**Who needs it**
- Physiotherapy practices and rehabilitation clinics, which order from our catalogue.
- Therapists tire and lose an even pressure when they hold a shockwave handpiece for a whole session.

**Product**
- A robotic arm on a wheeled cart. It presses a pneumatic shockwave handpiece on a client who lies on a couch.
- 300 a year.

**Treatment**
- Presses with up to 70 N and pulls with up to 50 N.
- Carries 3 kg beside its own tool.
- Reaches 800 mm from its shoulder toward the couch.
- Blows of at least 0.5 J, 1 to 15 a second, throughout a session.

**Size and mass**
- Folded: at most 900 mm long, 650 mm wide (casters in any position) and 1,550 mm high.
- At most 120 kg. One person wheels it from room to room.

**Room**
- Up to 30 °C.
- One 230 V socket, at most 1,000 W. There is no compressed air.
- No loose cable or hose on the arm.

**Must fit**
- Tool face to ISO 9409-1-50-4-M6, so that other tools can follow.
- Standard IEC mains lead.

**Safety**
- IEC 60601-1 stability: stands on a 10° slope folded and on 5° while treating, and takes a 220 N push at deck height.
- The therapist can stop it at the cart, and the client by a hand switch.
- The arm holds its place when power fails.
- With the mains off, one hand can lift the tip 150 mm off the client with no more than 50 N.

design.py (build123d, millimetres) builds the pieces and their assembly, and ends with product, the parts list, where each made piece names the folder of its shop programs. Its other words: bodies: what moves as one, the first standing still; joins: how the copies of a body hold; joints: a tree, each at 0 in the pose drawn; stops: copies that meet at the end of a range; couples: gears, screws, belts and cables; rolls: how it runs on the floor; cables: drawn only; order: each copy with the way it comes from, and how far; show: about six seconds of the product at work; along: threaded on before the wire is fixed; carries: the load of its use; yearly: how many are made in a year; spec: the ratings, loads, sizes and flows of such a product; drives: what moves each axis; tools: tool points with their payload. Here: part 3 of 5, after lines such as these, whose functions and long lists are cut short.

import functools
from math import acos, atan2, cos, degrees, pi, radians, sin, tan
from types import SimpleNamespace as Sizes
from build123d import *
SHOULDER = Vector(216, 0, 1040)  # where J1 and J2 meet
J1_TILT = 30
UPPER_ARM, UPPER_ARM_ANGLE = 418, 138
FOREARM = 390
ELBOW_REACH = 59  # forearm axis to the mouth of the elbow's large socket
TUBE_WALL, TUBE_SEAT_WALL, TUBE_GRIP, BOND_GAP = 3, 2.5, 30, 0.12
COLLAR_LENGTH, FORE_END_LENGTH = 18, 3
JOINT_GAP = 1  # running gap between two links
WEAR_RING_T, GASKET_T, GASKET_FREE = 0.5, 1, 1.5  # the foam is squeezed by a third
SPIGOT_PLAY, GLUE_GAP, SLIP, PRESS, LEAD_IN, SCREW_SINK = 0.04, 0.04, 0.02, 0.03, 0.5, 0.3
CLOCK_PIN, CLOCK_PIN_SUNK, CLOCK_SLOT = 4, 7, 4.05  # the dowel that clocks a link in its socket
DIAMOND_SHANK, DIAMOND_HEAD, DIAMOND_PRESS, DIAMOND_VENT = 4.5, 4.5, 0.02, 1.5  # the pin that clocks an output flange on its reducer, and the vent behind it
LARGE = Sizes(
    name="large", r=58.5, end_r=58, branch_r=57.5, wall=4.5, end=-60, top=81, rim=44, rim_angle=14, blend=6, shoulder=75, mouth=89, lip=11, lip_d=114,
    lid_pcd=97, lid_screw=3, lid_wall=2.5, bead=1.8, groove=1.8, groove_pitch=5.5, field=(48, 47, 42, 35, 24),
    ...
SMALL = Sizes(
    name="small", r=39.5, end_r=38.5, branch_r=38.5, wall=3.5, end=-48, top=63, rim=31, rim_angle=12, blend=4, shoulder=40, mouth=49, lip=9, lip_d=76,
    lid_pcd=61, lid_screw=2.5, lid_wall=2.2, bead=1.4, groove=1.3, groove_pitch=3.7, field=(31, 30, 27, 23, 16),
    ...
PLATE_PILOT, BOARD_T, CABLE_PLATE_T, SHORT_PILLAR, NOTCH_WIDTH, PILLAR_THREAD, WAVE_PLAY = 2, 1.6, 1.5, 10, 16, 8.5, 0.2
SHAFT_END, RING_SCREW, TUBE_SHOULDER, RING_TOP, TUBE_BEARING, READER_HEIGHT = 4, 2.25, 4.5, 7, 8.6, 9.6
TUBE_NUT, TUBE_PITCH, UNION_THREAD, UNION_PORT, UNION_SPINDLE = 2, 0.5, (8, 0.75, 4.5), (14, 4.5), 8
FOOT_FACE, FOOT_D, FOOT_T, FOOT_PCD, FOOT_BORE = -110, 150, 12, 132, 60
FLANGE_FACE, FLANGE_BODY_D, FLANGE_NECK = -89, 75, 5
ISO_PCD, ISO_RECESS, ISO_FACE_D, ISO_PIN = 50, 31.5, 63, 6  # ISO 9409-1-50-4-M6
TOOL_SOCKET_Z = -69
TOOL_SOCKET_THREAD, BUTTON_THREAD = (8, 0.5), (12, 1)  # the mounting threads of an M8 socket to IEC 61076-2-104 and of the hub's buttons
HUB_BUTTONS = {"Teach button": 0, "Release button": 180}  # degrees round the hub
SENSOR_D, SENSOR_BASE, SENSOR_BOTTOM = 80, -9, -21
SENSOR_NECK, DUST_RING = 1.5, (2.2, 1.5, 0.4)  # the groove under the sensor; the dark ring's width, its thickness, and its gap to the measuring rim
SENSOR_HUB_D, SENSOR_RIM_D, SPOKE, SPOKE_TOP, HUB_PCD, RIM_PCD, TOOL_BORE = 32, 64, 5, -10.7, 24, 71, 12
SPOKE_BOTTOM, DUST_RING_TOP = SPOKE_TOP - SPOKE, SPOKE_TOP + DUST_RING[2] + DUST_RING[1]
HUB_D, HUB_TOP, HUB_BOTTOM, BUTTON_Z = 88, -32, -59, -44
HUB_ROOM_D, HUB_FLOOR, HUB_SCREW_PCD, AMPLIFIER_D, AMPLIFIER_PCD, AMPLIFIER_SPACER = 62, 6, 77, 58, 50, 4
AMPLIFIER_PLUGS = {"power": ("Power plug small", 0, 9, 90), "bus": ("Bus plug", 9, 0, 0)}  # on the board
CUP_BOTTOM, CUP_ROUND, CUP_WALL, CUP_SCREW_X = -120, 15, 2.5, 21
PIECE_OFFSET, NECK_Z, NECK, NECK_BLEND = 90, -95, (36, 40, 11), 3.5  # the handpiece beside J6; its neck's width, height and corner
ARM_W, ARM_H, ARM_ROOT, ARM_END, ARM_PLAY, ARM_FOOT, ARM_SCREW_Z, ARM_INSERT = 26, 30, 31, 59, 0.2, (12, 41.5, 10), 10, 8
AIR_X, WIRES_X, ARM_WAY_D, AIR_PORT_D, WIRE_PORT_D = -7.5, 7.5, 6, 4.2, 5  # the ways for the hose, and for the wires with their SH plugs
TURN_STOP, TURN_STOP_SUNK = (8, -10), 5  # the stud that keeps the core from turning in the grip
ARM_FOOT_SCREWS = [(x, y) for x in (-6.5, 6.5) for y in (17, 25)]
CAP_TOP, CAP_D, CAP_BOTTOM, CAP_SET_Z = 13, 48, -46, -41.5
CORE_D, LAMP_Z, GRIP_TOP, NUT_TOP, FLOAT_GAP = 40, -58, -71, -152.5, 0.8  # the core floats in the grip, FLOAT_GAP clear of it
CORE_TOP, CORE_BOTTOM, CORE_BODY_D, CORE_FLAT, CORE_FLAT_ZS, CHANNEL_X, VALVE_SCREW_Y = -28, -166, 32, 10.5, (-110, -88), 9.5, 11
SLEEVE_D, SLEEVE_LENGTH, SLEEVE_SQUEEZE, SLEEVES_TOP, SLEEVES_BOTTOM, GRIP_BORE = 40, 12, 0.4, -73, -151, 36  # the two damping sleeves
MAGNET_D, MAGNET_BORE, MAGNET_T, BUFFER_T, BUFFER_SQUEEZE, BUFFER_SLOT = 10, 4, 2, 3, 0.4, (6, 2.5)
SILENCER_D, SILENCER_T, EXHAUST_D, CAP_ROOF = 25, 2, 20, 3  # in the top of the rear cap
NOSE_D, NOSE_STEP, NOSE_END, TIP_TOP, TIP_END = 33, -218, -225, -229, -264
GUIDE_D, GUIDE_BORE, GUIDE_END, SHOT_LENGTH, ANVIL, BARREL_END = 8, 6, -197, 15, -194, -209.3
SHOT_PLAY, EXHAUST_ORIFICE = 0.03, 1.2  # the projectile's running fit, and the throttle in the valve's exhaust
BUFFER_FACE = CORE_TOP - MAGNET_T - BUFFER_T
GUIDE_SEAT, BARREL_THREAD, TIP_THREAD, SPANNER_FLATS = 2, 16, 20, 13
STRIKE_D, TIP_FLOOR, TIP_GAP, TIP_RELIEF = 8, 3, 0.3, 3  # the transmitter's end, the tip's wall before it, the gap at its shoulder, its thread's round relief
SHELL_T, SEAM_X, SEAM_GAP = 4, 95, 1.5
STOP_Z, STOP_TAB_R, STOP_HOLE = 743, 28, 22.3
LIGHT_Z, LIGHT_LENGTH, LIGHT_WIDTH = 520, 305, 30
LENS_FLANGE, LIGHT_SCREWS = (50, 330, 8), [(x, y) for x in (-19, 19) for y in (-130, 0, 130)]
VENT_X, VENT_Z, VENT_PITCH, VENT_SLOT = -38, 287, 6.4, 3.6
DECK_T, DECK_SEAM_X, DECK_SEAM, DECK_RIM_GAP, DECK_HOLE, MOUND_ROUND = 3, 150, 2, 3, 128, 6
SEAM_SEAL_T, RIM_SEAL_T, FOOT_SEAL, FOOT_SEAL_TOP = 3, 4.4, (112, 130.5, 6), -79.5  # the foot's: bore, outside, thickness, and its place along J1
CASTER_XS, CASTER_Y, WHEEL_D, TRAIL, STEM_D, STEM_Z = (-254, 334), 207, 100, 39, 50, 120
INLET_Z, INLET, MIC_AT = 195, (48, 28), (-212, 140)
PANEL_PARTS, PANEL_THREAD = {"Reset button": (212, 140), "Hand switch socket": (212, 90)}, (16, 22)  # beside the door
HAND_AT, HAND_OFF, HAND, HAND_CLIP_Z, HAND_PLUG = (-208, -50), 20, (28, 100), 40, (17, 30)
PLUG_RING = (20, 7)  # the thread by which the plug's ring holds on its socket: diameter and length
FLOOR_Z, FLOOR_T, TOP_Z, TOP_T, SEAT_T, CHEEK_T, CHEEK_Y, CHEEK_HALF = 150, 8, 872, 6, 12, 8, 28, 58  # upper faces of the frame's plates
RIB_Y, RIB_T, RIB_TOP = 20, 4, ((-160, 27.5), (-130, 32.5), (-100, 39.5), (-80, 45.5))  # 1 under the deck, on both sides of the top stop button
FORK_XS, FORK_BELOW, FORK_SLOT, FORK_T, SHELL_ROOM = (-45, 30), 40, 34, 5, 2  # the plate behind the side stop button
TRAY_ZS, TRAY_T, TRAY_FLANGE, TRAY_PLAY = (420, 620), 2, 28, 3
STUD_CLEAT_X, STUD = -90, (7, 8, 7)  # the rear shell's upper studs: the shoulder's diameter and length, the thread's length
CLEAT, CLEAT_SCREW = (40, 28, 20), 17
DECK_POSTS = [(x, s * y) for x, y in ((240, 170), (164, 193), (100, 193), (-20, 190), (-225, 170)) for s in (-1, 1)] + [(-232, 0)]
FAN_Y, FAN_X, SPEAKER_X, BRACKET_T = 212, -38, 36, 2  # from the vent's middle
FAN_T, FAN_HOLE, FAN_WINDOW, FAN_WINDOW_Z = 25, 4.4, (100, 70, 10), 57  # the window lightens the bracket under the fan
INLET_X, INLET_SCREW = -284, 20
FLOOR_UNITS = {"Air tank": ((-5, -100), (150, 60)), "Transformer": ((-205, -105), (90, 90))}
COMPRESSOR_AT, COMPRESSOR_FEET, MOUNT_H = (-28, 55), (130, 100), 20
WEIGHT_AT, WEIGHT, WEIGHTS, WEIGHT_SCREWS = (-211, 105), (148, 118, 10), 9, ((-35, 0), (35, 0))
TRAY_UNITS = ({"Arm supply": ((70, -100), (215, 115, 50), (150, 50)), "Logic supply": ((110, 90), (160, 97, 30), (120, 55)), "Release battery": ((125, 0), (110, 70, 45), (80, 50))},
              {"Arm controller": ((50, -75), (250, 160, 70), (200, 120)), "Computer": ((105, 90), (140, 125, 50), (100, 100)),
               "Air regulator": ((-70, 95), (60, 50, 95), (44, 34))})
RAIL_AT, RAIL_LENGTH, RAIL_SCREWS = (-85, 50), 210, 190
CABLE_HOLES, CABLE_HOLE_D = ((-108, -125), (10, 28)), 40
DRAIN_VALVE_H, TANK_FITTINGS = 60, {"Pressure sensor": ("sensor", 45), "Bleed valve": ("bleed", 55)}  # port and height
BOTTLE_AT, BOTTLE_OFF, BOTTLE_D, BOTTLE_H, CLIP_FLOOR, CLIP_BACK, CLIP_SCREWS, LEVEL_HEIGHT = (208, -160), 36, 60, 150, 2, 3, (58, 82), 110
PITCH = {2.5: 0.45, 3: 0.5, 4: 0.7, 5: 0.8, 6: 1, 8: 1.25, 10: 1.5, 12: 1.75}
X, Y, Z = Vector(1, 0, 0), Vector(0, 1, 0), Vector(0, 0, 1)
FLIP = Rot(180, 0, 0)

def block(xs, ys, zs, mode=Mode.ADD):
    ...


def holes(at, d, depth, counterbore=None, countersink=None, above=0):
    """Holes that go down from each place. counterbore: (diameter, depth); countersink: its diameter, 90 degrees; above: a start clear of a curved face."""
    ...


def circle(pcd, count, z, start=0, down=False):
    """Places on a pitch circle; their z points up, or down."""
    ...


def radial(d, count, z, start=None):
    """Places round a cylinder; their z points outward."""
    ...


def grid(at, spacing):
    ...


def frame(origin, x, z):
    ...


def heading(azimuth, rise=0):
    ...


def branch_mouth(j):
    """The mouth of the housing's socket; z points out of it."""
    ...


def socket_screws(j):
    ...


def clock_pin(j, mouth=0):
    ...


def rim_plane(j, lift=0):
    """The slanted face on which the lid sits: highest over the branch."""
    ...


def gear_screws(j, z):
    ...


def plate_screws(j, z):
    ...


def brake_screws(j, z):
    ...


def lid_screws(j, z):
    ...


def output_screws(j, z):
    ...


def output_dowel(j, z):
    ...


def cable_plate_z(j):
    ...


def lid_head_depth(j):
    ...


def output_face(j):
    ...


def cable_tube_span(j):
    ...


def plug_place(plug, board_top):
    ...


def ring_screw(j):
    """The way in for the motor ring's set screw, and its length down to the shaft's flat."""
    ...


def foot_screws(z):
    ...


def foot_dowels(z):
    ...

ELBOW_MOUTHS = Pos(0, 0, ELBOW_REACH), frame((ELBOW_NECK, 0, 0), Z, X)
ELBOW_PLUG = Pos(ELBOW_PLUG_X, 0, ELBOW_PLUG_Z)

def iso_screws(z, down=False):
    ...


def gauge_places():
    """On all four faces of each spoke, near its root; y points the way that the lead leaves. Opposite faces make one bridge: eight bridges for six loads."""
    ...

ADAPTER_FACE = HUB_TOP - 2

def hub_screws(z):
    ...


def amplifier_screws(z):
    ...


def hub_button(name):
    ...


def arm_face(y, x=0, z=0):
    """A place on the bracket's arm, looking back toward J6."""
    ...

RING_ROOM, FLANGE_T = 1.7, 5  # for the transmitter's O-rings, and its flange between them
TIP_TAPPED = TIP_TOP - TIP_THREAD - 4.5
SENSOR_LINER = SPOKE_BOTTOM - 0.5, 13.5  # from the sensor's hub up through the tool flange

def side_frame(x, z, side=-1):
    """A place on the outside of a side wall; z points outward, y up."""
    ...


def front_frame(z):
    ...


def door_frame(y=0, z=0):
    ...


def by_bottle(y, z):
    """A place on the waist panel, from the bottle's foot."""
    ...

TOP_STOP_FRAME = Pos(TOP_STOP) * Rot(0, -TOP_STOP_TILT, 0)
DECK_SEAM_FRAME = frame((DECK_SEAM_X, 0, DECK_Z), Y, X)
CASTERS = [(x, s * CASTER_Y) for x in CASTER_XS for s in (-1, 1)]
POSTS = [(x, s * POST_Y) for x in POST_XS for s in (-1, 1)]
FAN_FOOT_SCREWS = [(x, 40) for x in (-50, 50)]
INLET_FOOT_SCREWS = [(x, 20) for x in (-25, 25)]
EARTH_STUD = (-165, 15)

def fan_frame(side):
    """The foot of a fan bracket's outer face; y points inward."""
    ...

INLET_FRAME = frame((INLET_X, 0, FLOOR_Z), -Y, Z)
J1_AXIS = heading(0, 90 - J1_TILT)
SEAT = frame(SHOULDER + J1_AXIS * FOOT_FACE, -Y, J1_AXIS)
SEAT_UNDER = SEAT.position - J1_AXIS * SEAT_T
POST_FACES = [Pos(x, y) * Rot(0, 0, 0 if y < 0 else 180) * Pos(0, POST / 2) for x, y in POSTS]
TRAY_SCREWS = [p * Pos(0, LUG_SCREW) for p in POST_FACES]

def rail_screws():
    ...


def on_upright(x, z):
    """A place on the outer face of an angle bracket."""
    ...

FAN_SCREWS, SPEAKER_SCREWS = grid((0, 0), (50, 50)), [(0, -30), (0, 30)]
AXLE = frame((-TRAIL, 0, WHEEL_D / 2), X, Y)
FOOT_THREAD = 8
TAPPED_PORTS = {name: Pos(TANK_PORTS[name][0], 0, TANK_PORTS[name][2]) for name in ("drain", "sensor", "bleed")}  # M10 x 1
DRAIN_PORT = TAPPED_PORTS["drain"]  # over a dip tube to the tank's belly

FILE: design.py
def make_inlet():
    """IEC 60320 C14, with switch, fuses and filter."""
    x, y = INLET[0] / 2, INLET[1] / 2
    with BuildPart() as inlet:
        block((-x, x), (-y, y), (-55, 14))
        block((-x, x), (-INLET_SCREW - 5, INLET_SCREW + 5), (-6, 0))
        block((-x + 2, 3), (-8.5, 8.5), (-2, 14), Mode.SUBTRACT)
        holes([Pos(0, s * INLET_SCREW) for s in (-1, 1)], 3, 6)
    return inlet.part


# ---------------------------------------------------------------- where the joints stand
def reach_of(j):
    """From one housing's axis to the branch of the housing that it carries."""
    return j.mouth + JOINT_GAP - j.end


ALONG_ARM = heading(0, UPPER_ARM_ANGLE)
J2_AT = SHOULDER - Y * reach_of(LARGE)
J3_AT = J2_AT + ALONG_ARM * UPPER_ARM
ELBOW_AT = J3_AT + Y * (JOINT_GAP - LARGE.end + ELBOW_REACH)
J4_AT = ELBOW_AT + X * FOREARM
J5_AT = J4_AT - Y * reach_of(SMALL)
J6_AT = J5_AT + X * reach_of(SMALL)
J1, J2, J3 = frame(SHOULDER, -Y, J1_AXIS), frame(J2_AT, ALONG_ARM, -Y), frame(J3_AT, -ALONG_ARM, -Y)
J4, J5, J6 = frame(J4_AT, -X, Y), frame(J5_AT, Y, -X), frame(J6_AT, -X, Z)
ELBOW = frame(ELBOW_AT, X, -Y)
TOOL = Pos(J6_AT + Z * FLANGE_FACE)
HANDPIECE = TOOL * Pos(0, PIECE_OFFSET)

places, pieces, bodies, joins = {}, {}, {"cart": []}, []
WHITE, GREY, DARK, TITANIUM = "#f1eff1 paint", "#cfcdd4 paint", "#75737f plastic", "#a79fa2 anodised aluminium"


def made(name, material, finish, folder=None, **more):
    pieces[name] = {"folder": folder or name.lower().replace(" ", "_"), "material": material, "finish": finish, **more}


def bought(name, what, finish=None, grams=None, **more):
    pieces[name] = {"bought": what, **({"finish": finish} if finish else {}), **({"grams": grams} if grams else {}), **more}


def thread(at, size, depth, male=False, pitch=None):
    """Threads that go down from each place."""
    return [{"male": male, "d": size, "pitch": pitch or PITCH[size], "from": point(p, 0, 0, 0), "to": point(p, 0, 0, -depth)} for p in at]


def point(place, x=0, y=0, z=0):
    return [round(v, 3) for v in (place * Pos(x, y, z)).position]


def way(place, x=0, y=0, z=1):
    return [round(v, 6) for v in (place * Pos(x, y, z)).position - place.position]


def put(name, at, body="cart"):
    """Places copies of a piece on a body, and gives their names."""
    names = []
    for place in at if isinstance(at, list) else [at]:
        places.setdefault(name, []).append(place)
        names.append(f"{name}-{len(places[name])}")
    bodies.setdefault(body, []).extend(names)
    return names


def step(names, come_from, travel):
    return {"put": names, "from": list(come_from), "travel": travel}


def first(names):
    return {"put": names}


def slid(names, *moves):
    return {"put": names, "path": [list(m) for m in moves]}


def group(name, steps):
    return {"group": name, "steps": steps}


def join(names, other, how):
    joins.extend([name, other[0], how] for name in names)
    return names


def screws(standard, size, length, at, body="cart", travel=None):
    """Places screws, and gives the steps that drive them, one for each direction."""
    name = f"{dict(ISO4762='Cap', ISO7380='Button', ISO10642='Countersunk', ISO4026='Set')[standard]} screw M{size}x{length}"
    bought(name, f"{standard} M{size}x{length}")
    by_way = {}
    for place, copy in zip(at, put(name, at, body)):
        by_way.setdefault(tuple(way(place)), []).append(copy)
    return [step(names, w, travel or length + size + 3) for w, names in by_way.items()]


def on(place, at):
    return [place * p for p in at]


# ---------------------------------------------------------------- the pieces of a joint
for j, size, (case_g, cup_g, cam_g), (stator_g, rotor_g), brake_g, motor, brake in (
        (LARGE, "25 high torque", (770, 400, 130), (530, 190), 260, "frameless servo motor 85 mm, 48 V 470 W, 1.5 N m rated, 4.5 N m peak", "spring-applied brake 24 V 6 W, 2.4 N m"),
        (SMALL, "17", (240, 100, 50), (140, 45), 95, "frameless servo motor 50 mm, 48 V 100 W, 0.32 N m rated, 0.9 N m peak", "spring-applied brake 24 V 4 W, 0.4 N m")):
    n, reducer = j.name, f"strain wave reducer size {size}, {j.ratio}:1, hollow, closed, with crossed roller bearing and lip seal"
    encoder = f"dual magnetic ring encoder {j.ring_d} mm, 19 bit, 3.3 V"
    made(f"Housing {n}", "aluminium A356", WHITE)
    made(f"Lid {n}", "PC-ABS", "#cfcdd4 plastic")
    made(f"Lid gasket {n}", "foam", "#b8b6bd plastic")
    made(f"Band {n}", "stainless spring steel 301", "chrome", flexible=True)
    made(f"Wear ring {n}", "acetal (POM)", "black plastic")
    made(f"Output flange {n}", "aluminium 7075-T6", "aluminium")
    made(f"Cable tube {n}", "stainless steel 304", "stainless steel", threads=thread([Pos(0, 0, cable_tube_span(j)[1])], j.tube_bearing[0], TUBE_NUT + TUBE_PITCH, True, TUBE_PITCH))
    made(f"Rotor shaft {n}", "alloy steel 42CrMo4", "steel")
    made(f"End plate {n}", "aluminium 6061-T6", "aluminium")
    made(f"Driver board {n}", "FR4", "green")
    made(f"Cable plate {n}", "acetal (POM)", "white plastic")
    bought(f"Reducer case {n}", reducer, "steel", case_g)
    bought(f"Flexspline {n}", reducer, "steel", cup_g, threads=thread(output_screws(j, output_face(j)), j.out_screw, 2 * j.out_screw + 1))
    bought(f"Wave generator {n}", reducer, "blackened steel", cam_g)
    bought(f"Stator {n}", motor, "copper", stator_g)
    bought(f"Rotor {n}", motor, "steel", rotor_g)
    bought(f"Brake {n}", brake, "blackened steel", brake_g)
    bought(f"Brake disc {n}", brake, "steel", brake_g // 8)
    bought(f"Motor encoder ring {n}", f"magnet ring {j.ring_d} mm on a hub, for the incremental encoder", "black plastic", j.ring_d // 2, threads=thread(ring_screw(j)[0], 2.5, ring_screw(j)[1]))
    bought(f"Output encoder ring {n}", f"magnet ring {j.ring_d - 10} mm on a hub, for the absolute encoder", "black plastic", j.ring_d // 5)
    bought(f"Encoder reader {n}", encoder, "green plastic", j.ring_d // 3)
    bought(f"Bearing inner ring {n}", f"BEARING {j.bearing_name}")
    bought(f"Bearing outer ring {n}", f"BEARING {j.bearing_name}")
    bought(f"Wave spring {n}", f"wave spring washer for a {j.bearing[1]} mm bearing, free height 2", "steel", round(j.bearing[1] / 45, 1))
    bought(f"Cable liner {n}", f"nylon tube {j.tube_bore} x 0.4, cut to length", "white plastic", round(j.tube_bore / 7, 1), material="PA6")
    for ring in ("inner", "outer"):
        bought(f"Tube bearing {ring} ring {n}", "thin ball bearing {}, {} x {} x {}, shielded".format(j.tube_bearing_name, *j.tube_bearing), "steel", j.tube_bearing[0] / 8)
    bought(f"Tube nut {n}", f"round lock nut M{j.tube_bearing[0]}x{TUBE_PITCH}", "steel", 1, threads=thread([Pos(0, 0, TUBE_NUT)], j.tube_bearing[0], TUBE_NUT, pitch=TUBE_PITCH))
    for name, seal in (("Shaft seal", j.shaft_seal), ("Inner seal", j.inner_seal)):
        bought(f"{name} {n}", "radial shaft seal {} x {} x {}".format(*seal), "black rubber", round(seal[0] / 10), material="rubber NBR")
    bought(f"Diamond pin {n}", f"diamond locating pin {j.dowel} x {DIAMOND_SHANK + DIAMOND_HEAD:g}, straight, with press-fit shank, hardened and ground", "steel", round(j.dowel ** 2 / 21, 1))
    j.pillars = {f"Long pillar {n}": (j.lid_screw, j.board - j.plate_top, 2 * j.lid_screw - 0.5), f"Short pillar {n}": (j.lid_screw, SHORT_PILLAR, 2 * j.lid_screw + 1.5)}
    for name, (d, length, stud) in j.pillars.items():
        bought(name, f"hexagon pillar M{d} x {length}, male and female", "brass", round(d * length / 22, 1), threads=thread([Pos()], d, stud, True) + thread([Pos(0, 0, length)], d, PILLAR_THREAD))
made("Collar band", "stainless spring steel 301", GREY, flexible=True)
bought("Dowel 4x10", "ISO2338 4x10")
bought("Edge ring", "self-adhesive sealing strip 3 x 0.6, 360 long", "dark grey rubber", 1, material="rubber NBR")
bought("Rotary union", "rotary push-in elbow for 4 mm hose, ball bearing, 10 bar, panel thread M8x0.75", "chrome", 9, threads=thread([Pos()], UNION_THREAD[0], UNION_THREAD[2], True, UNION_THREAD[1]))
bought("Union nut", "panel nut M8x0.75", "steel", 1, threads=thread([Pos(0, 0, 2.5)], UNION_THREAD[0], 2.5, pitch=UNION_THREAD[1]))
bought("Power plug large", "XT30PW right-angle board socket with its plug, 500 V 15 A, 30 A peak", "yellow plastic", 3)
bought("Motor plug large", "MR30PW right-angle board socket with its plug, 500 V 15 A, 30 A peak", "yellow plastic", 4)
bought("Power plug small", "Nano-Fit right-angle board socket, 2 poles, with its plug, 250 V 8 A", "black plastic", 1)
bought("Motor plug small", "Nano-Fit right-angle board socket, 3 poles, with its plug, 250 V 7 A", "black plastic", 1.5)
bought("Bus plug", "JST GH right-angle board socket, 5 poles, with its plug, 50 V 1 A", "white plastic", 0.4)

joints, couples, drives = [], [], []


def with_plugs(name, board, plugs, at, body):
    """A board with its sockets soldered on; at: its underside."""
    return group(name, [first(board), step([join(put(plug[0], at * plug_place(plug, BOARD_T), body), board, "solder")[0] for plug in plugs.values()], way(at), 10)])


def clocked(j, mouth, spigot, body):
    """Presses the dowel into the spigot that enters a mouth."""
    at = mouth * clock_pin(j)[0] * Pos(0, 0, -CLOCK_PIN_SUNK)
    return step(join(put("Dowel 4x10", at, body), spigot, "press"), way(at), 12)

def joint_unit(name, j, at, mouth, fixed, moved, axis, limits, rating):
    """One joint with all that is in it. at: its frame; mouth: the socket that its flange enters; fixed, moved: the bodies of housing and flange.
    Only stator, magnet rotor and liner are bonded: with the tube's nut and the motor ring's set screw undone, the rest comes apart."""
    n, up, down, rotor_body = j.name, way(at), way(at, z=-1), f"{name} rotor"
    out, rear = mouth * Pos(0, 0, JOINT_GAP - j.end), j.barrel_top - PLATE_PILOT
    spun = at * Rot(0, 0, 180)  # the set screw faces the low side of the rim
    housing = put(f"Housing {n}", at, fixed)
    stator = join(put(f"Stator {n}", at, fixed), housing, "glue")
    shaft = put(f"Rotor shaft {n}", spun, rotor_body)
    rotor = join(put(f"Rotor {n}", spun, rotor_body), shaft, "glue")
    seats = [at * Pos(0, 0, j.web - j.bearing[2]), at * Pos(0, 0, rear)]
    inner, outer = join(put(f"Bearing inner ring {n}", seats, rotor_body), shaft, "press"), put(f"Bearing outer ring {n}", seats, fixed)
    case, flexspline, cam = put(f"Reducer case {n}", at, fixed), put(f"Flexspline {n}", out, moved), put(f"Wave generator {n}", spun, rotor_body)
    flange = put(f"Output flange {n}", out, moved)
    tube = join(put(f"Cable tube {n}", out, moved), flange, "press")
    # The pin is pressed into the bare flange on an anvil, its relief toward the axis, and slips into the reducer: the pilot centres the flange, and the pin only clocks it.
    pin = join(put(f"Diamond pin {n}", on(out, output_dowel(j, output_face(j))), moved), flange, "press")
    tube_bearing, cable_plate = Pos(0, 0, j.brake_top + TUBE_BEARING), at * Pos(0, 0, cable_plate_z(j))
    (long, short), ((set_screw,), to_flat) = j.pillars, ring_screw(j)
    steps = [
        first(housing), step(stator, up, 90),
        group(f"{name} shaft", [first(shaft), step(rotor, up, 60), step([inner[0], outer[0]], down, 40), step([inner[1], outer[1]], up, 35)]), step([f"@{name} shaft"], up, 120),
        step(put(f"Wave spring {n}", at * Pos(0, 0, rear + j.bearing[2]), fixed), up, 45),
        step(put(f"End plate {n}", at, fixed), up, 50),
        *screws("ISO4762", j.screw, j.plate_top - j.barrel_top + 5, on(at, plate_screws(j, j.plate_top)), fixed),
        group(f"{name} reducer", [first(case + flexspline + cam), step(join(put(f"Shaft seal {n}", at * Pos(0, 0, j.gear_flange[1]), fixed), case, "press"), up, 10),
                                  step(join(put(f"Inner seal {n}", out * Pos(0, 0, j.out_top) * FLIP, moved), flexspline, "press"), down, 20)]), step([f"@{name} reducer"], down, 45),
        *screws("ISO4762", j.gear_screw, j.gear_screw_length, on(at, gear_screws(j, j.gear_flange[0])), fixed),
        group(f"{name} output", [first(flange), step(pin, up, 15), step(tube, up, 15), step(join(put(f"Cable liner {n}", out, moved), tube, "glue"), down, 130)]), step([f"@{name} output"], down, 125),
        *screws("ISO4762", j.out_screw, j.out_screw_length, on(out, output_screws(j, output_face(j) - j.flange_web)), moved),
        step(put(f"Wear ring {n}", mouth, moved), down, 20), clocked(j, mouth, flange, moved),
        step(put(f"Brake {n}", at, fixed) + put(f"Brake disc {n}", spun, rotor_body), up, 40),
        step(put(f"Motor encoder ring {n}", spun, rotor_body), up, 30),
        *screws("ISO4026", 2.5, 4, [spun * set_screw * Pos(0, 0, 4 - to_flat)], rotor_body, to_flat + 3),
        step(put(f"Output encoder ring {n}", out, moved), up, 30),
        step(put(f"Tube bearing inner ring {n}", out * tube_bearing, moved) + put(f"Tube bearing outer ring {n}", at * tube_bearing, fixed), up, 20),
        step(put(f"Tube nut {n}", out * tube_bearing * Pos(0, 0, j.tube_bearing[2]), moved), up, 20),
        step(put(f"Encoder reader {n}", at, fixed), up, 30),  # it slides over the bearing, which centres it on the ring
        *screws("ISO4762", j.screw, 30 if j is LARGE else 25, on(at, brake_screws(j, j.brake_top + READER_HEIGHT)), fixed),
        step(put(long, on(at, lid_screws(j, j.plate_top)), fixed), up, 45),
        with_plugs(f"{name} board", put(f"Driver board {n}", at * Pos(0, 0, j.board), fixed), j.plugs, at * Pos(0, 0, j.board), fixed), step([f"@{name} board"], up, 20),
        step(put(short, on(at, lid_screws(j, j.board + BOARD_T)), fixed), up, 20),
        group(f"{name} cable plate", [first(put(f"Cable plate {n}", cable_plate, fixed)), step(put("Rotary union", cable_plate * Pos(0, 0, CABLE_PLATE_T), fixed), up, 12),
                                      step(put("Union nut", cable_plate * FLIP, fixed), down, 12)]), step([f"@{name} cable plate"], up, 20),
        step(put(f"Lid gasket {n}", at * rim_plane(j, (GASKET_T - GASKET_FREE) / 2).location, fixed), up, 50),
        step(put(f"Lid {n}", at, fixed), up, 50),
        *screws("ISO4762", j.lid_screw, 16 if j is LARGE else 18, on(at, lid_screws(j, j.top - lid_head_depth(j))), fixed)]
    links = list(bodies_in_order)
    parent, child = sorted((fixed, moved), key=links.index)
    joints.append({"name": name, "type": "hinge", "on": parent, "moves": child, "at": point(at, z=j.end), "axis": list(axis), "range": limits})
    joints.append({"name": rotor_body, "type": "hinge", "on": fixed, "moves": rotor_body, "at": point(at), "axis": list(axis)})
    couples.append({"follows": rotor_body, "drive": name, "ratio": -j.ratio if fixed == parent else j.ratio, "between": [cam[0], flexspline[0]], "unit": True})
    drives.append({"joint": name, "by": [stator[0], rotor[0]], "rated": rating[0], "peak": rating[1], "speed": 6 * MOTOR_RPM // j.ratio, "brake": True})
    return housing, group(name, steps)


def close_socket(j, mouth, owner, body, band=None):
    """The screws round a socket, and the band that is sprung over them."""
    sunk = [mouth * p * Pos(0, 0, -SCREW_SINK) for p in socket_screws(j)]
    cover = join(put(band or f"Band {j.name}", mouth * Pos(0, 0, -j.lip), body), owner, "clamp")
    return [*screws("ISO10642", j.socket_screw, j.socket_screw_length, sunk, body), {"put": cover, "in_place": "opened"}]


def edge_ring(at, housing, body):
    mouth = at * branch_mouth(LARGE)
    return step(join(put("Edge ring", mouth * Pos(0, 0, LARGE.shoulder - LARGE.mouth), body), housing, "glue"), way(mouth), 20)


# ---------------------------------------------------------------- cart
STEEL = "mild steel S235"
for name in ("Floor plate", "Top plate", "Post", "Cheek", "Seat", "Rib", "Stop fork", "Tray lug", "Counterweight"):
    made(name, STEEL, "dark grey paint")
for name in ("Lower tray", "Upper tray"):
    made(name, "aluminium 5052-H32", "aluminium")
for name in ("Fan bracket", "Inlet bracket"):
    made(name, "galvanised steel DX51D", "zinc steel")
for name in ("Front shell", "Rear shell", "Waist panel", "Door"):
    made(name, "ABS V0", WHITE)
for name in ("Front deck", "Rear deck"):
    made(name, "ABS V0", DARK)
for name in ("Cleat", "Deck post", "Fan duct"):
    made(name, "ABS", "white plastic")
made("Lens", "acrylic", "#22aec8 plastic")
made("Light board", "FR4", "white")
made("Filter mat", "foam", "black plastic")
for name in ("Seam seal", "Foot seal"):
    made(name, "foam", "#4c4a54 plastic")
for name, grams in (("Front rim seal", 2), ("Rear rim seal", 3)):
    bought(name, f"self-adhesive sealing strip {DECK_T} x {RIM_SEAL_T}, closed-cell EPDM with a slip skin, cut to length", "dark grey rubber", grams, material="foam")
made("Foot", "aluminium 6061-T6", "aluminium")

CASTER = "twin-wheel swivel castor 100 mm with a total lock that catches only fore and aft, M12 x 30 stem, 100 kg"
bought("Caster stem", CASTER, DARK, 200, threads=thread([Pos(0, 0, FLOOR_Z - FLOOR_T + 30)], 12, 30, True))
bought("Caster fork", CASTER, "#e9e7ea plastic", 330)
bought("Caster wheels", CASTER, "#f1eff1 plastic", 270)
bought("Caster tyre", CASTER, "#bdb9bc plastic", 40)
bought("Caster pedal", CASTER, DARK, 30)
bought("Nut M12", "ISO7040 M12")
bought("Washer M12", "ISO7089 M12")
bought("Nut M4", "ISO10511 M4")
bought("Earth tag", "earth lug, ring terminal M5 for 1.5 mm2", "brass", 1)
bought("Toothed washer", "toothed lock washer M5", "zinc steel", 0.3)
bought("Dowel 6x20", "ISO2338 6x20")
for size, length in ((3, 4), (4, 4), (5, 8)):
    bought(f"Insert M{size}", f"INSERT M{size}x{length}")
STOP = "emergency stop button 22 mm, latching, two NC contacts, 24 V 3 A"
bought("Stop switch", STOP, "chrome", 40, threads=thread([Pos()], 22, 14, True, 1))
bought("Stop head", STOP, "#ad9c9e anodised aluminium", 12)
bought("Stop nut", "panel nut M22x1", "steel", 6, threads=thread([Pos(0, 0, 4)], 22, 4, pitch=1))
bought("Microphone", "panel microphone M12, 5 V", "black plastic", 10, threads=thread([Pos()], 12, 16, True, 1))
bought("Microphone nut", "panel nut M12x1", "steel", 2, threads=thread([Pos(0, 0, 3)], 12, 3, pitch=1))
for name, what, finish in (("Reset button", "push button M16x1, 24 V 1 A", "blue plastic"),
                           ("Hand switch socket", "panel socket M16x1, 4 poles, 24 V 3 A, with a rim M20x1, for the client's hand stop switch", "chrome")):
    bought(name, what, finish, 18, threads=thread([Pos()], *PANEL_THREAD, True, 1))
bought("Panel nut", "panel nut M16x1", "steel", 3, threads=thread([Pos(0, 0, 3)], PANEL_THREAD[0], 3, pitch=1))
HAND_STOP = "hand stop switch with two opening contacts, 24 V 1 A, on a spiral lead from 0.6 to 2.4 m with a 4-pole plug, locked by a ring M20x1"
bought("Hand switch", HAND_STOP, "grey plastic", 90)
bought("Hand switch plug", HAND_STOP, "black plastic", 15, threads=thread([Pos()], *PLUG_RING, pitch=1))
pieces["Hand switch socket"]["threads"] += thread([Pos(0, 0, 8)], *PLUG_RING, True, 1)
bought("Switch clip", "self-adhesive spring clip for a 28 mm handle", "white plastic", 5, material="PA6")
bought("Shoulder screw", "shoulder screw DIN 923 M5, shoulder 7 x 8", "zinc steel", 5, threads=thread([Pos()], 5, STUD[2], True))
bought("Drain valve", "timed condensate drain valve 24 V 3 W, 10 bar, M10x1, for 4 mm hose", "brass", 130, threads=thread([Pos()], 10, 8, True, 1))
bought("Drain bottle", "translucent condensate bottle 0.35 l, with a vented pull-off cap for two hoses", "white plastic", 40, material="HDPE")
bought("Bottle clip", "spring clip wall holder for a 60 mm bottle", "white plastic", 25, material="PA6")
bought("Level sensor", "capacitive level sensor M12x1, 24 V 10 mA, reads through a plastic wall", "black plastic", 12, threads=thread([Pos()], 12, 16, True, 1))
bought("Level sensor nut", "panel nut M12x1", "steel", 2, threads=thread([Pos(0, 0, 3)], 12, 3, pitch=1))
bought("Hose grommet", "grommet for a 4 mm hose in an 8 mm hole", "grey rubber", 0.5, material="rubber EPDM")
bought("Pressure sensor", "pressure sensor 0 to 10 bar, 24 V 20 mA, M10x1", "stainless steel", 45, threads=thread([Pos()], 10, 8, True, 1))
bought("Bleed valve", "back-pressure valve 7.5 bar, 15 l/min, with silencer, M10x1", "brass", 60, threads=thread([Pos()], 10, 8, True, 1))
bought("Fan", "fan 60 x 25, 24 V 7 W, 70 m3/h free, speed controlled, four plain holes on 50", "black plastic", 85)
bought("Speaker", "loudspeaker 50 mm, 8 ohm 5 W", "black plastic", 90, threads=thread([Pos(*p) for p in SPEAKER_SCREWS], 4, 5))
bought("Mains inlet", "IEC C14 inlet 250 V 6 A with switch, fuses and filter", "black plastic", 120, threads=thread([Pos(0, s * INLET_SCREW) for s in (-1, 1)], 3, 6))
bought("Compressor", "oil-free piston compressor, brushless with speed control, 230 V 400 W, 8 bar, 10 to 42 l/min at 7 bar, for continuous duty, with thermal cut-out and unloader", "aluminium", 5600)
bought("Rubber mount", "rubber mount 25 x 20, M6 male and female", "black rubber", 28, threads=thread([Pos()], 6, 9, True) + thread([Pos(0, 0, MOUNT_H)], 6, 8))
bought("Tray bush", "snap-in cable bush for a 40 hole", "black plastic", 3, material="PA6")
bought("Rail", f"DIN rail 35 x 7.5, {RAIL_LENGTH} long", "zinc steel", 60)
RAIL_UNITS = {"Release relay": (-72, 14, 80), "Safety relay": (-52, 22.5, 100), "Contactor": (-16, 45, 80), "Second contactor": (31, 45, 80), "Terminal block": (70, 30, 50)}  # place along the rail, width, height
bought("Release relay", "relay with a change-over contact 6 A, coil 24 V behind a polarity diode, on a DIN rail clip", "grey plastic", 60)
bought("Safety relay", "two-channel safety relay 24 V 3 W with monitored reset and four safety contacts, on a DIN rail clip", "yellow plastic", 190)
bought("Contactor", "contactor 60 V DC 25 A, coil 24 V, on a DIN rail clip", "grey plastic", 300)
bought("Second contactor", "contactor 60 V DC 25 A, coil 24 V, on a DIN rail clip", "grey plastic", 300)
bought("Terminal block", "fused distribution terminals 24 V 10 A, on a DIN rail clip", "grey plastic", 90)
for name, what, finish, grams in (("Air tank", "air receiver 1.5 l, 10 bar, with relief valve, pressure switch and dip tube", "blue paint", 1900),
                                  ("Transformer", "medical isolating transformer 230 V 1000 VA with thermal fuse and 10 ohm NTC inrush limiter", "black plastic", 8200)):
    bought(name, what, finish, grams, threads=thread([Pos(*p) * FLIP for p in grid((0, 0), FLOOR_UNITS[name][1])], 5, FOOT_THREAD + 2))
pieces["Air tank"]["threads"] += thread(TAPPED_PORTS.values(), 10, 9, pitch=1)
for name, what, finish, grams in (("Arm supply", "enclosed power supply 230 V to 48 V 600 W", "aluminium", 1300), ("Logic supply", "enclosed power supply 230 V to 24 V 150 W", "aluminium", 480),
                                  ("Release battery", "buffer battery 24 V 0.8 Ah with its charger and a 1 A fuse", "grey plastic", 420),
                                  ("Arm controller", "six-axis motion controller with safety board and braking dump, 48 V 25 A", "dark grey paint", 2400),
                                  ("Computer", "fanless embedded computer 24 V 35 W with audio and wireless network", "dark grey paint", 1200),
                                  ("Air regulator", "proportional pressure regulator 0.5 to 6 bar, 24 V 3 W, with self-draining water trap; vents without power", "aluminium", 560)):
    bought(name, what, finish, grams, threads=thread([Pos(*p) * FLIP for p in grid((0, 0), {**TRAY_UNITS[0], **TRAY_UNITS[1]}[name][2])], 4, FOOT_THREAD))

bodies_in_order = ("cart", "shoulder", "upper arm", "forearm", "wrist 1", "wrist 2", "tool")
floor, top_plate, seat = put("Floor plate", Pos(0, 0, FLOOR_Z)), put("Top plate", Pos(0, 0, TOP_Z)), put("Seat", SEAT)
posts = put("Post", [Pos(*p, FLOOR_Z) for p in POSTS])
lugs = [step(join(put("Tray lug", [face * Pos(0, 0, z - TRAY_T) for z in TRAY_ZS]), [post], "weld"), way(face, 0, 1, 0), 20) for post, face in zip(posts, POST_FACES)]  # from the middle
cheeks = put("Cheek", [frame((SEAT_UNDER.X, y, TOP_Z), X, -Y) for y in (-CHEEK_Y, CHEEK_Y + CHEEK_T)])
ribs = put("Rib", [frame((0, y, TOP_Z), X, -Y) for y in (-RIB_Y, RIB_Y + RIB_T)])
stop_fork = put("Stop fork", side_frame(SEAM_X, STOP_Z) * Pos(0, 0, -SHELL_T - SHELL_ROOM - FORK_T))
for names, other in ((posts, floor), (posts + cheeks + ribs + stop_fork, top_plate), (cheeks, seat)):
    join(names, other, "weld")  # MIG fillets
order = [first(floor), step(posts, Z, 20), *lugs, step(top_plate, Z, 20), step(stop_fork, -Z, 20), step(cheeks + ribs, Z, 20), step(seat, J1_AXIS, 30)]

rolling = []
for k, (x, y) in enumerate(CASTERS, 1):
    at, fork, wheel = Pos(x, y), f"caster {k}", f"wheel {k}"
    tyres = put("Caster tyre", [at * AXLE * Pos(0, 0, s * 28) for s in (-1, 1)], wheel)
    order.append(step(put("Caster stem", at) + put("Caster fork", at, fork) + put("Caster pedal", at, fork) + put("Caster wheels", at * AXLE, wheel) + tyres, -Z, 40))
    joints += [{"name": fork, "type": "hinge", "on": "cart", "moves": fork, "at": point(at, z=STEM_Z), "axis": [0, 0, 1]},
               {"name": wheel, "type": "hinge", "on": fork, "moves": wheel, "at": point(at * AXLE), "axis": [0, 1, 0]}]
    rolling.append([wheel, *tyres])
order += [step(put("Washer M12", [Pos(*p, FLOOR_Z) for p in CASTERS]), Z, 25), step(put("Nut M12", [Pos(*p, FLOOR_Z + 2.5) for p in CASTERS]), Z, 25)]

for name, come_from in (("Air tank", X), ("Transformer", -X)):
    at, feet = FLOOR_UNITS[name]
    order += [slid(put(name, Pos(*at, FLOOR_Z)), Z * 25, come_from * 450), *screws("ISO4762", 5, FLOOR_T + FOOT_THREAD, [Pos(*p, FLOOR_Z - FLOOR_T) * FLIP for p in grid(at, feet)])]
TANK, WEIGHT_TOP = Pos(*FLOOR_UNITS["Air tank"][0], FLOOR_Z), Pos(*WEIGHT_AT, FLOOR_Z + WEIGHTS * WEIGHT[2])
order += [step(put("Drain valve", TANK * DRAIN_PORT), Z, 15), *[step(put(name, TANK * TAPPED_PORTS[port]), Z, 15) for name, (port, height) in TANK_FITTINGS.items()],
          *[step(put("Counterweight", Pos(*WEIGHT_AT, FLOOR_Z + k * WEIGHT[2])), Z, 30) for k in range(WEIGHTS)],
          *screws("ISO4762", 8, (WEIGHTS + 1) * WEIGHT[2], [WEIGHT_TOP * Pos(*p) for p in WEIGHT_SCREWS])]
mounts = grid(COMPRESSOR_AT, COMPRESSOR_FEET)
order += [step(put("Rubber mount", [Pos(*p, FLOOR_Z) for p in mounts]), Z, 20), slid(put("Compressor", Pos(*COMPRESSOR_AT, FLOOR_Z + MOUNT_H)), Z * 5, X * 450),
          *screws("ISO4762", 6, 10, [Pos(*p, FLOOR_Z + MOUNT_H + 4) for p in mounts]),
          step(put("Toothed washer", Pos(*EARTH_STUD, FLOOR_Z)), Z, 20), step(put("Earth tag", Pos(*EARTH_STUD, FLOOR_Z + 0.6)), Z, 20), *screws("ISO4762", 5, 10, [Pos(*EARTH_STUD, FLOOR_Z + 1.6)])]

for side, name in ((-1, "near fan"), (1, "far fan")):
    at, z = fan_frame(side), VENT_Z - FLOOR_Z
    inward, behind = way(at, 0, 1, 0), Pos(0, 0, -BRACKET_T)
    bracket, corners = put("Fan bracket", at), [at * on_upright(FAN_X + x, z + y) for x, y in FAN_SCREWS]
    order += [group(name, [first(bracket), step(put("Fan", at * on_upright(FAN_X, z) * behind), inward, 20), step(put("Speaker", at * on_upright(SPEAKER_X, z) * behind), inward, 20),
                           *screws("ISO7380", 4, 35, corners), step(put("Nut M4", [p * behind * Pos(0, 0, -FAN_T) * FLIP for p in corners]), inward, 15),
                           *screws("ISO7380", 4, 8, [at * on_upright(SPEAKER_X + x, z + y) for x, y in SPEAKER_SCREWS]),
                           step(join(put("Fan duct", at * on_upright(FAN_X, z)), bracket, "glue"), Y * side, 10)]),
              step([f"@{name}"], Y * side, 90), slid(screws("ISO4762", 5, 10, [at * Pos(*p, BRACKET_T) for p in FAN_FOOT_SCREWS])[0]["put"], Z * 220, Y * side * 120)]
z = INLET_Z - FLOOR_Z
order += [step(put("Inlet bracket", INLET_FRAME), Z, 30), *screws("ISO4762", 5, 10, [INLET_FRAME * Pos(*p, BRACKET_T) for p in INLET_FOOT_SCREWS]),
          slid(put("Mains inlet", INLET_FRAME * on_upright(0, z) * Pos(0, 0, -BRACKET_T)), X * 20, Z * 80),
          *screws("ISO7380", 3, 8, [INLET_FRAME * on_upright(0, z + s * INLET_SCREW) for s in (-1, 1)])]

for name, z, units in zip(("Lower tray", "Upper tray"), TRAY_ZS, TRAY_UNITS):
    tray = put(name, Pos(0, 0, z))
    steps = [first(tray), step(join(put("Tray bush", [Pos(*p, z) for p in CABLE_HOLES]), tray, "snap"), Z, 15)]
    for unit, (at, size, feet) in units.items():
        steps += [step(put(unit, Pos(*at, z)), Z, 20), *screws("ISO4762", 4, 8, [Pos(*p, z - TRAY_T) * FLIP for p in grid(at, feet)])]
    if name == "Lower tray":
        rail = put("Rail", Pos(*RAIL_AT, z))
        on_rail = [step(join(put(unit, Pos(RAIL_AT[0], RAIL_AT[1] + y, z)), rail, "clamp"), Y, RAIL_LENGTH + 10) for unit, (y, width, height) in RAIL_UNITS.items()]
        steps += [group("rail", [first(rail), *on_rail]), step(["@rail"], Z, 40), *screws("ISO7380", 4, 10, [Pos(*p, z + 1) for p in rail_screws()], travel=110),
                  step(put("Nut M4", [Pos(*p, z - TRAY_T) * FLIP for p in rail_screws()]), -Z, 12)]
    order += [group(name.lower(), steps), slid([f"@{name.lower()}"], Z * 12, X * -420)]
    order += [slid(screws("ISO7380", 5, 10, [Pos(0, 0, z) * p])[0]["put"], Z * 160, X * 2 * p.position.X) for p in TRAY_SCREWS]

foot = put("Foot", J1)
order += [step(join(put("Dowel 6x20", on(J1, foot_dowels(FOOT_FACE - 11))), seat, "press"), J1_AXIS, 25), step(foot, J1_AXIS, 30),
          *screws("ISO4762", 8, 25, on(J1, foot_screws(FOOT_FACE + FOOT_T))), step(join(put("Foot seal", J1 * Pos(0, 0, FOOT_SEAL_TOP) * FLIP), foot, "glue"), J1_AXIS, 40)]


def stop_button(name, at, panel):
    switch, head = put("Stop switch", at), put("Stop head", at, name)
    joints.append({"name": name, "type": "slide", "on": "cart", "moves": name, "at": point(at), "axis": way(at, z=-1), "range": [0, 4], "holds_by": [switch[0], head[0]]})
    return [step(switch + head, way(at), 45), step(put("Stop nut", at * Pos(0, 0, -panel) * FLIP), way(at, z=-1), 42)]


def with_inserts(name, at, owner):
    """Blocks that are bonded to a moulding, each with a brass insert that is screwed from below."""
    blocks, steps = join(put(name, at), owner, "glue"), []
    for copy, place in zip(blocks, at):
        hole = place * Pos(0, CLEAT_SCREW if name == "Cleat" else 0) * FLIP
        steps += [step([copy], way(place, 0, 1, 0) if name == "Cleat" else -Z, 30), step(join(put("Insert M5", hole), [copy], "press"), -Z, 12)]
    return steps


for name, side, come_from in (("Front deck", 1, J1_AXIS), ("Rear deck", -1, Z)):
    deck, mine = put(name, Pos()), [p for p in DECK_POSTS if (p[0] - DECK_SEAM_X) * side > 0]
    steps = [first(deck), *with_inserts("Deck post", [Pos(*p, TOP_Z) for p in mine], deck)] + (stop_button("top stop", TOP_STOP_FRAME, DECK_T) if side < 0 else [])
    steps.append(step(join(put(name.replace("deck", "rim seal"), Pos()), deck, "glue"), -Z, 40))
    if side > 0:
        steps.append(step(join(put("Seam seal", [DECK_SEAM_FRAME * Rot(0, angle, 0) * Pos(0, 0, -SEAM_SEAL_T / 2) for angle in (0, 180)]), deck, "glue"), -X, 10))
    order += [group(name.lower(), steps), step([f"@{name.lower()}"], come_from, 130) if side > 0 else slid([f"@{name.lower()}"], Z * 2, heading(180, 10) * 120, Z * 150),
              *screws("ISO4762", 5, 14, [Pos(*p, TOP_Z - TOP_T) * FLIP for p in mine])]

# ---------------------------------------------------------------- arm
for name in ("Upper arm tube", "Forearm tube", "Forearm end"):
    made(name, "aluminium 6061-T6", WHITE)
made("Collar", "aluminium 6061-T6", GREY)
made("Elbow", "aluminium A356", WHITE)
made("Tool flange", "aluminium 6061-T6", "aluminium")

foot_mouth, flange_mouth = J1 * Pos(0, 0, LARGE.end - JOINT_GAP), Pos(J6_AT) * Pos(0, 0, SMALL.end - JOINT_GAP)
mouth = {name: at * branch_mouth(j) for name, at, j in (("J1", J1, LARGE), ("J2", J2, LARGE), ("J3", J3, LARGE), ("J4", J4, SMALL), ("J5", J5, SMALL), ("J6", J6, SMALL))}
elbow_in, elbow_out = on(ELBOW, ELBOW_MOUTHS)
# The screws and metal threads of arm and tool go in with medium thread locker, but for those of the plastic lids and cup.
# The ranges are each joint's own; the controller cuts them where the arm would meet the cabinet or itself.
# Large: 1.5 N m x 120 x 0.7 = 126 N m, under the reducer's 140 average, and 180 at the driver's 16 A, under its 217.
LARGE_RATING, SMALL_RATING, MOTOR_RPM = (125, 180), (20, 50), 3000
J2_DRAWN, J3_DRAWN = 90 - J1_TILT - UPPER_ARM_ANGLE, UPPER_ARM_ANGLE
h1, unit1 = joint_unit("J1", LARGE, J1, foot_mouth, "shoulder", "cart", way(J1), [-175, 175], LARGE_RATING)
h2, unit2 = joint_unit("J2", LARGE, J2, mouth["J1"], "upper arm", "shoulder", Y, [-175 - J2_DRAWN, 175 - J2_DRAWN], LARGE_RATING)
h3, unit3 = joint_unit("J3", LARGE, J3, elbow_in, "upper arm", "forearm", Y, [-160 - J3_DRAWN, 160 - J3_DRAWN], LARGE_RATING)
h4, unit4 = joint_unit("J4", SMALL, J4, mouth["J5"], "forearm", "wrist 1", Y, [-175, 175], SMALL_RATING)
h5, unit5 = joint_unit("J5", SMALL, J5, mouth["J6"], "wrist 1", "wrist 2", X, [-175, 175], SMALL_RATING)
h6, unit6 = joint_unit("J6", SMALL, J6, flange_mouth, "wrist 2", "tool", Z, [-175, 175], SMALL_RATING)


def tube_with_ends(name, end_name, j, mouths, stand_off, body):
    tube = put(name, mouths[0] * Pos(0, 0, stand_off), body)
    ends = join(put(end_name, mouths, body), tube, "glue")  # structural epoxy, clocked in a jig; 180 N m puts 1.2 MPa on it
    return group(name.lower(), [first(tube), *[s for end, m in zip(ends, mouths) for s in (step([end], way(m, z=-1), TUBE_GRIP + 5), clocked(j, m, [end], body))]])


elbow, tool_flange = put("Elbow", ELBOW, "forearm"), put("Tool flange", Pos(J6_AT), "tool")
order += [
    # J2 is screwed into J1 on the bench, where the mound is not in the driver's way
    group("J1 and J2", [unit1, first(["@J1"]), edge_ring(J1, h1, "shoulder"), unit2, step(["@J2"], -Y, 40), *close_socket(LARGE, mouth["J1"], h1, "shoulder")]),
    step(["@J1 and J2"], J1_AXIS, 40), *close_socket(LARGE, foot_mouth, foot, "cart"),
    edge_ring(J2, h2, "upper arm"), tube_with_ends("Upper arm tube", "Collar", LARGE, [mouth["J2"], mouth["J3"]], COLLAR_LENGTH, "upper arm"), step(["@upper arm tube"], ALONG_ARM, 40),
    *close_socket(LARGE, mouth["J2"], h2, "upper arm", "Collar band")]
unit3["steps"].append(edge_ring(J3, h3, "upper arm"))
order += [
    unit3, step(["@J3"], ALONG_ARM, 40), *close_socket(LARGE, mouth["J3"], h3, "upper arm", "Collar band"),
    group("elbow", [first(elbow), *screws("ISO4026", 5, 6, [ELBOW * ELBOW_PLUG * Pos(0, 0, -SCREW_SINK)], "forearm")]), step(["@elbow"], Y, 40), *close_socket(LARGE, elbow_in, elbow, "forearm"),
    tube_with_ends("Forearm tube", "Forearm end", SMALL, [elbow_out, mouth["J4"]], FORE_END_LENGTH, "forearm"), step(["@forearm tube"], X, 40), *close_socket(SMALL, elbow_out, elbow, "forearm"),
    unit4, step(["@J4"], X, 40), *close_socket(SMALL, mouth["J4"], h4, "forearm"),
    unit5, step(["@J5"], -Y, 40), *close_socket(SMALL, mouth["J5"], h5, "wrist 1"),
    unit6, step(["@J6"], X, 40), *close_socket(SMALL, mouth["J6"], h6, "wrist 2"),
    step(tool_flange, -Z, 30), *close_socket(SMALL, flange_mouth, tool_flange, "tool")]

# ---------------------------------------------------------------- tool
for name in ("Sensor base", "Sensor body"):
    made(name, "aluminium 7075-T6", "aluminium")
for name in ("Tool adapter", "Tool hub"):
    made(name, "aluminium 6061-T6", "aluminium")
made("Bracket", "aluminium 6061-T6", WHITE)
made("Dust ring", "ABS", "black plastic")
made("Amplifier board", "FR4", "green")
made("Cup", "PA12", WHITE)
made("Grip", "PA12", WHITE)
made("Damping sleeve", "silicone", "grey rubber")
made("Buffer", "rubber PU", "black rubber")
made("Guide tube", "stainless steel 304", "stainless steel")
made("Projectile", "stainless steel 420", "stainless steel")
FINE = dict(cap=(36, 1), collar=(30, 1.5), barrel=(16, 1), nose=(24, 1), tip=(10, 1.5))  # the handpiece's threads


def fine(which, top, length, male):
    return thread([Pos(0, 0, top)], FINE[which][0], length, male, FINE[which][1])


made("Core", "aluminium 6061-T6", TITANIUM, threads=fine("cap", CORE_TOP, 7, True) + fine("collar", NUT_TOP - 1.5, 12, True) + fine("barrel", CORE_BOTTOM + BARREL_THREAD + 4, BARREL_THREAD + 4, False))
made("Rear cap", "aluminium 6061-T6", TITANIUM, threads=fine("cap", CORE_TOP + 2, 11, False))
made("Fluted collar", "aluminium 6061-T6", TITANIUM, threads=fine("collar", SLEEVES_BOTTOM, SLEEVES_BOTTOM - CORE_BOTTOM + 1, False))
made("Barrel", "stainless steel 303", "stainless steel", threads=fine("barrel", CORE_BOTTOM + 2 + BARREL_THREAD, BARREL_THREAD, True) + fine("nose", BARREL_END + 13, 10, True))
made("Nose", "acetal (POM)", "#f1eff1 plastic", threads=fine("nose", BARREL_END + 14, 12, False))
made("Transmitter", "stainless steel 420", "stainless steel", threads=fine("tip", TIP_TOP + TIP_GAP - TIP_RELIEF, TIP_THREAD, True))
made("Tip", "acetal (POM)", "#e4e0e0 plastic", threads=fine("tip", TIP_TOP, TIP_TOP - TIP_TAPPED, False))
bought("Tool socket", "M8 panel socket, 8 poles, 24 V, mounting thread M{}x{}".format(*TOOL_SOCKET_THREAD), "chrome", 6, threads=thread([Pos()], TOOL_SOCKET_THREAD[0], 7, True, TOOL_SOCKET_THREAD[1]))
for name in HUB_BUTTONS:
    bought(name, "short flush push button M12x1, 24 V 2 A", "chrome", 10, threads=thread([Pos()], BUTTON_THREAD[0], 11, True, BUTTON_THREAD[1]))
bought("Lamp", "indicator lamp 5 mm, 3 V 10 mA", "#25402c plastic", 1)
bought("Firing valve", f"fast 3/2 solenoid valve 24 V 4 W, 1 to 21 Hz, exhaust on top through a {EXHAUST_ORIFICE} mm orifice, with its face gasket", "blackened steel", 90)
bought("Hose fitting", "push fitting M5 for 4 mm hose, round, with inner hexagon and seal", "brass", 4, threads=thread([Pos()], 5, 4, True))
bought("Magnet", f"ring magnet {MAGNET_D} x {MAGNET_BORE} x {MAGNET_T}, NdFeB N35, nickel plated", "chrome", 1)
bought("Silencer", f"silencer disc {SILENCER_D} x {SILENCER_T}, sintered bronze, 80 um pores", "bronze", 5)
bought("Wire seal", "slit sealing grommet for four 1 mm wires in a 5 mm hole", "grey rubber", 0.1, material="silicone")
bought("Strain gauge", "encapsulated foil strain gauge, two grids of 1000 ohm, with flat lead", "orange plastic", 0.01)
bought("Sensor liner", "nylon tube 12 x 0.4, cut to length", "white plastic", 0.5, material="PA6")
bought("Dowel 6x12", "ISO2338 6x12")
bought("Board spacer", "nylon spacer 5 x 2.7 x 4", "white plastic", 0.05, material="PA6")
bought("O-ring 16x2", "ORING 16x2")
bought("Long insert M4", f"INSERT M4x{ARM_INSERT}")


def fit(name, at=TOOL):
    return put(name, at, "tool")


sensor_base, sensor, core, grip, rear_cap = fit("Sensor base"), fit("Sensor body"), fit("Core", HANDPIECE), fit("Grip", HANDPIECE), fit("Rear cap", HANDPIECE)
projectile, buffer, transmitter = put("Projectile", HANDPIECE * Pos(0, 0, ANVIL), "projectile"), fit("Buffer", HANDPIECE * Pos(0, 0, BUFFER_FACE)), fit("Transmitter", HANDPIECE)
STROKE = BUFFER_FACE - SHOT_LENGTH - ANVIL
# The hardest blow puts 960 MPa on the anvil and 1250 on its round root; hardened through to 52 HRC, it yields at 1400.
# The air that it drives into the chamber round its tube sends it back, and the orifice in the exhaust brakes it on its way to the buffer.
# The valve vents upward through the rear cap's silencer; the wire seal shuts the way to the sensor.
# Only the two silicone sleeves, 450 N/mm together, join the core to the grip: the blow's ringing stays in the core, and the 70 N on the tip move it 0.16.
# Across the buffer the magnet pulls with 0.27 N, nine times the projectile's weight; 0.5 bar on the 20 mm2 that the buffer leaves open pushes with 1 N.
joints.append({"name": "shot", "type": "slide", "on": "tool", "moves": "projectile", "at": point(HANDPIECE, z=ANVIL), "axis": [0, 0, 1], "range": [0, STROKE], "holds_by": "load"})
stops = [{"joint": "shot", "at": 0, "between": [projectile[0], transmitter[0]]}, {"joint": "shot", "at": STROKE, "between": [projectile[0], buffer[0]]}]
TOOL_SOCKET, AIR_PORT = Pos(J6_AT) * radial(FLANGE_BODY_D - 6, 1, TOOL_SOCKET_Z, 0)[0], HANDPIECE * arm_face(-CORE_FLAT, AIR_X)
AMPLIFIER = TOOL * Pos(0, 0, ADAPTER_FACE - AMPLIFIER_SPACER) * FLIP
gauges = join(fit("Strain gauge", on(TOOL, gauge_places())), sensor, "glue")
order += [
    step(fit("Tool socket", TOOL_SOCKET), X, 15),
    step(join(fit("Dowel 6x12", TOOL * Pos(ISO_PCD / 2, 0, -6)), tool_flange, "press"), -Z, 15), step(sensor_base, -Z, 20),

    *screws("ISO10642", 6, 16, on(TOOL, iso_screws(SENSOR_BASE - 0.9, True)), "tool"),
    step(join(fit("Dust ring", TOOL * Pos(0, 0, DUST_RING_TOP - DUST_RING[1])), sensor_base, "glue"), -Z, 10),
    group("sensor", [first(sensor), step(gauges[::4], Z, 10), step([g for g in gauges if g not in gauges[::4]], -Z, 15)]), step(["@sensor"], -Z, 15),
    *screws("ISO4762", 4, 16, on(TOOL, circle(HUB_PCD, 4, SPOKE_BOTTOM, down=True)), "tool"),
    step(join(fit("Sensor liner", TOOL * Pos(0, 0, SENSOR_LINER[0])), sensor, "glue"), -Z, 40),
    step(fit("Tool adapter"), -Z, 15), *screws("ISO4762", 4, 14, on(TOOL, circle(RIM_PCD, 4, HUB_TOP + 4.5, 45, True)), "tool"),
    step(fit("Board spacer", on(TOOL, amplifier_screws(ADAPTER_FACE))), -Z, 10),
    with_plugs("amplifier", fit("Amplifier board", AMPLIFIER), AMPLIFIER_PLUGS, AMPLIFIER, "tool"), step(["@amplifier"], -Z, 10),
    *screws("ISO4762", 2.5, 10, on(TOOL, amplifier_screws(ADAPTER_FACE - AMPLIFIER_SPACER - BOARD_T)), "tool"),
    group("handpiece", [
        first(core), step(join(fit("Lamp", HANDPIECE * radial(CORE_D, 1, LAMP_Z, 0)[0]), core, "glue"), X, 12), step(fit("Barrel", HANDPIECE), -Z, 25),
        step(fit("Guide tube", HANDPIECE), Z, 175), step(projectile, Z, 175), step(buffer, Z, 10), step(fit("Magnet", HANDPIECE * Pos(0, 0, CORE_TOP - MAGNET_T)), Z, 10),
        step(fit("Firing valve", HANDPIECE * Pos(0, 0, CORE_TOP)), Z, 10), *screws("ISO4762", 3, 12, [HANDPIECE * Pos(0, y, CORE_TOP + 6) for y in (-VALVE_SCREW_Y, VALVE_SCREW_Y)], "tool"),
        group("rear cap", [first(rear_cap), step(join(fit("Silencer", HANDPIECE * Pos(0, 0, CAP_TOP - CAP_ROOF)), rear_cap, "glue"), -Z, 65)]),
        step(["@rear cap"], Z, 60), *screws("ISO4026", 3, 4, on(HANDPIECE, radial(CAP_D - 3.2, 4, CAP_SET_Z, 0)), "tool"),
        step(fit("Damping sleeve", HANDPIECE * Pos(0, 0, SLEEVES_TOP - SLEEVE_LENGTH)), -Z, 145),
        group("grip", [first(grip), step(join(fit("Long insert M4", [TOOL * arm_face(ARM_END, z=z) for z in (-ARM_SCREW_Z, ARM_SCREW_Z)]), grip, "press"), -Y, 30)]), step(["@grip"], -Z, 145),
        *screws("ISO4026", 4, 16, [HANDPIECE * arm_face(TURN_STOP_SUNK - 16 - CORE_FLAT, *TURN_STOP)], "tool", 45),
        step(fit("Hose fitting", AIR_PORT), -Y, 45), step(join(fit("Wire seal", HANDPIECE * arm_face(-CORE_FLAT, WIRES_X)), core, "press"), -Y, 45),
        step(fit("Damping sleeve", HANDPIECE * Pos(0, 0, SLEEVES_BOTTOM)), -Z, 95), step(fit("Fluted collar", HANDPIECE), -Z, 65),
        step(fit("O-ring 16x2", HANDPIECE * Pos(0, 0, BARREL_END - RING_ROOM / 2)), -Z, 10), step(transmitter, -Z, 25),
        step(fit("O-ring 16x2", HANDPIECE * Pos(0, 0, BARREL_END - 1.5 * RING_ROOM - FLANGE_T)), -Z, 40), step(fit("Nose", HANDPIECE), -Z, 60), step(fit("Tip", HANDPIECE), -Z, 30),
        step(fit("Bracket"), -Y, 40), *screws("ISO4762", 4, 35, [TOOL * arm_face(ARM_ROOT, z=z) for z in (-ARM_SCREW_Z, ARM_SCREW_Z)], "tool"),
        step(fit("Tool hub"), Z, 80), *screws("ISO4762", 4, 14, [TOOL * Pos(x, y, HUB_BOTTOM + HUB_FLOOR) for x, y in ARM_FOOT_SCREWS], "tool"),
        *[step(fit(name, TOOL * hub_button(name) * Pos(0, 0, -3)), way(hub_button(name)), 25) for name in HUB_BUTTONS]]),
    step(["@handpiece"], -Z, 20), *screws("ISO4762", 4, 25, on(TOOL, hub_screws(HUB_BOTTOM + 7)), "tool"),
    step(fit("Cup"), -Z, 65), slid(screws("ISO4762", 3, 10, [TOOL * Pos(x, 0, CUP_BOTTOM + 56.5) * FLIP for x in (-CUP_SCREW_X, CUP_SCREW_X)], "tool")[0]["put"], Z * -75, X * 200)]

# ---------------------------------------------------------------- shells
LENS = front_frame(LIGHT_Z) * Pos(0, 0, -SHELL_T)
LIGHT_BOARD = LENS * Pos(0, 0, -LENS_FLANGE[2] - BOARD_T)
SIDE_STOP, MICROPHONE = side_frame(SEAM_X, STOP_Z), door_frame(*MIC_AT)
BOTTLE, LEVEL_SENSOR = Pos(*point(by_bottle(0, 0), z=BOTTLE_OFF)), by_bottle(0, LEVEL_HEIGHT)
HAND_PARK, HAND_SOCKET = Pos(*point(door_frame(*HAND_AT), z=HAND_OFF)), door_frame(*PANEL_PARTS["Hand switch socket"]) * Pos(0, 0, 8)  # on the socket's rim
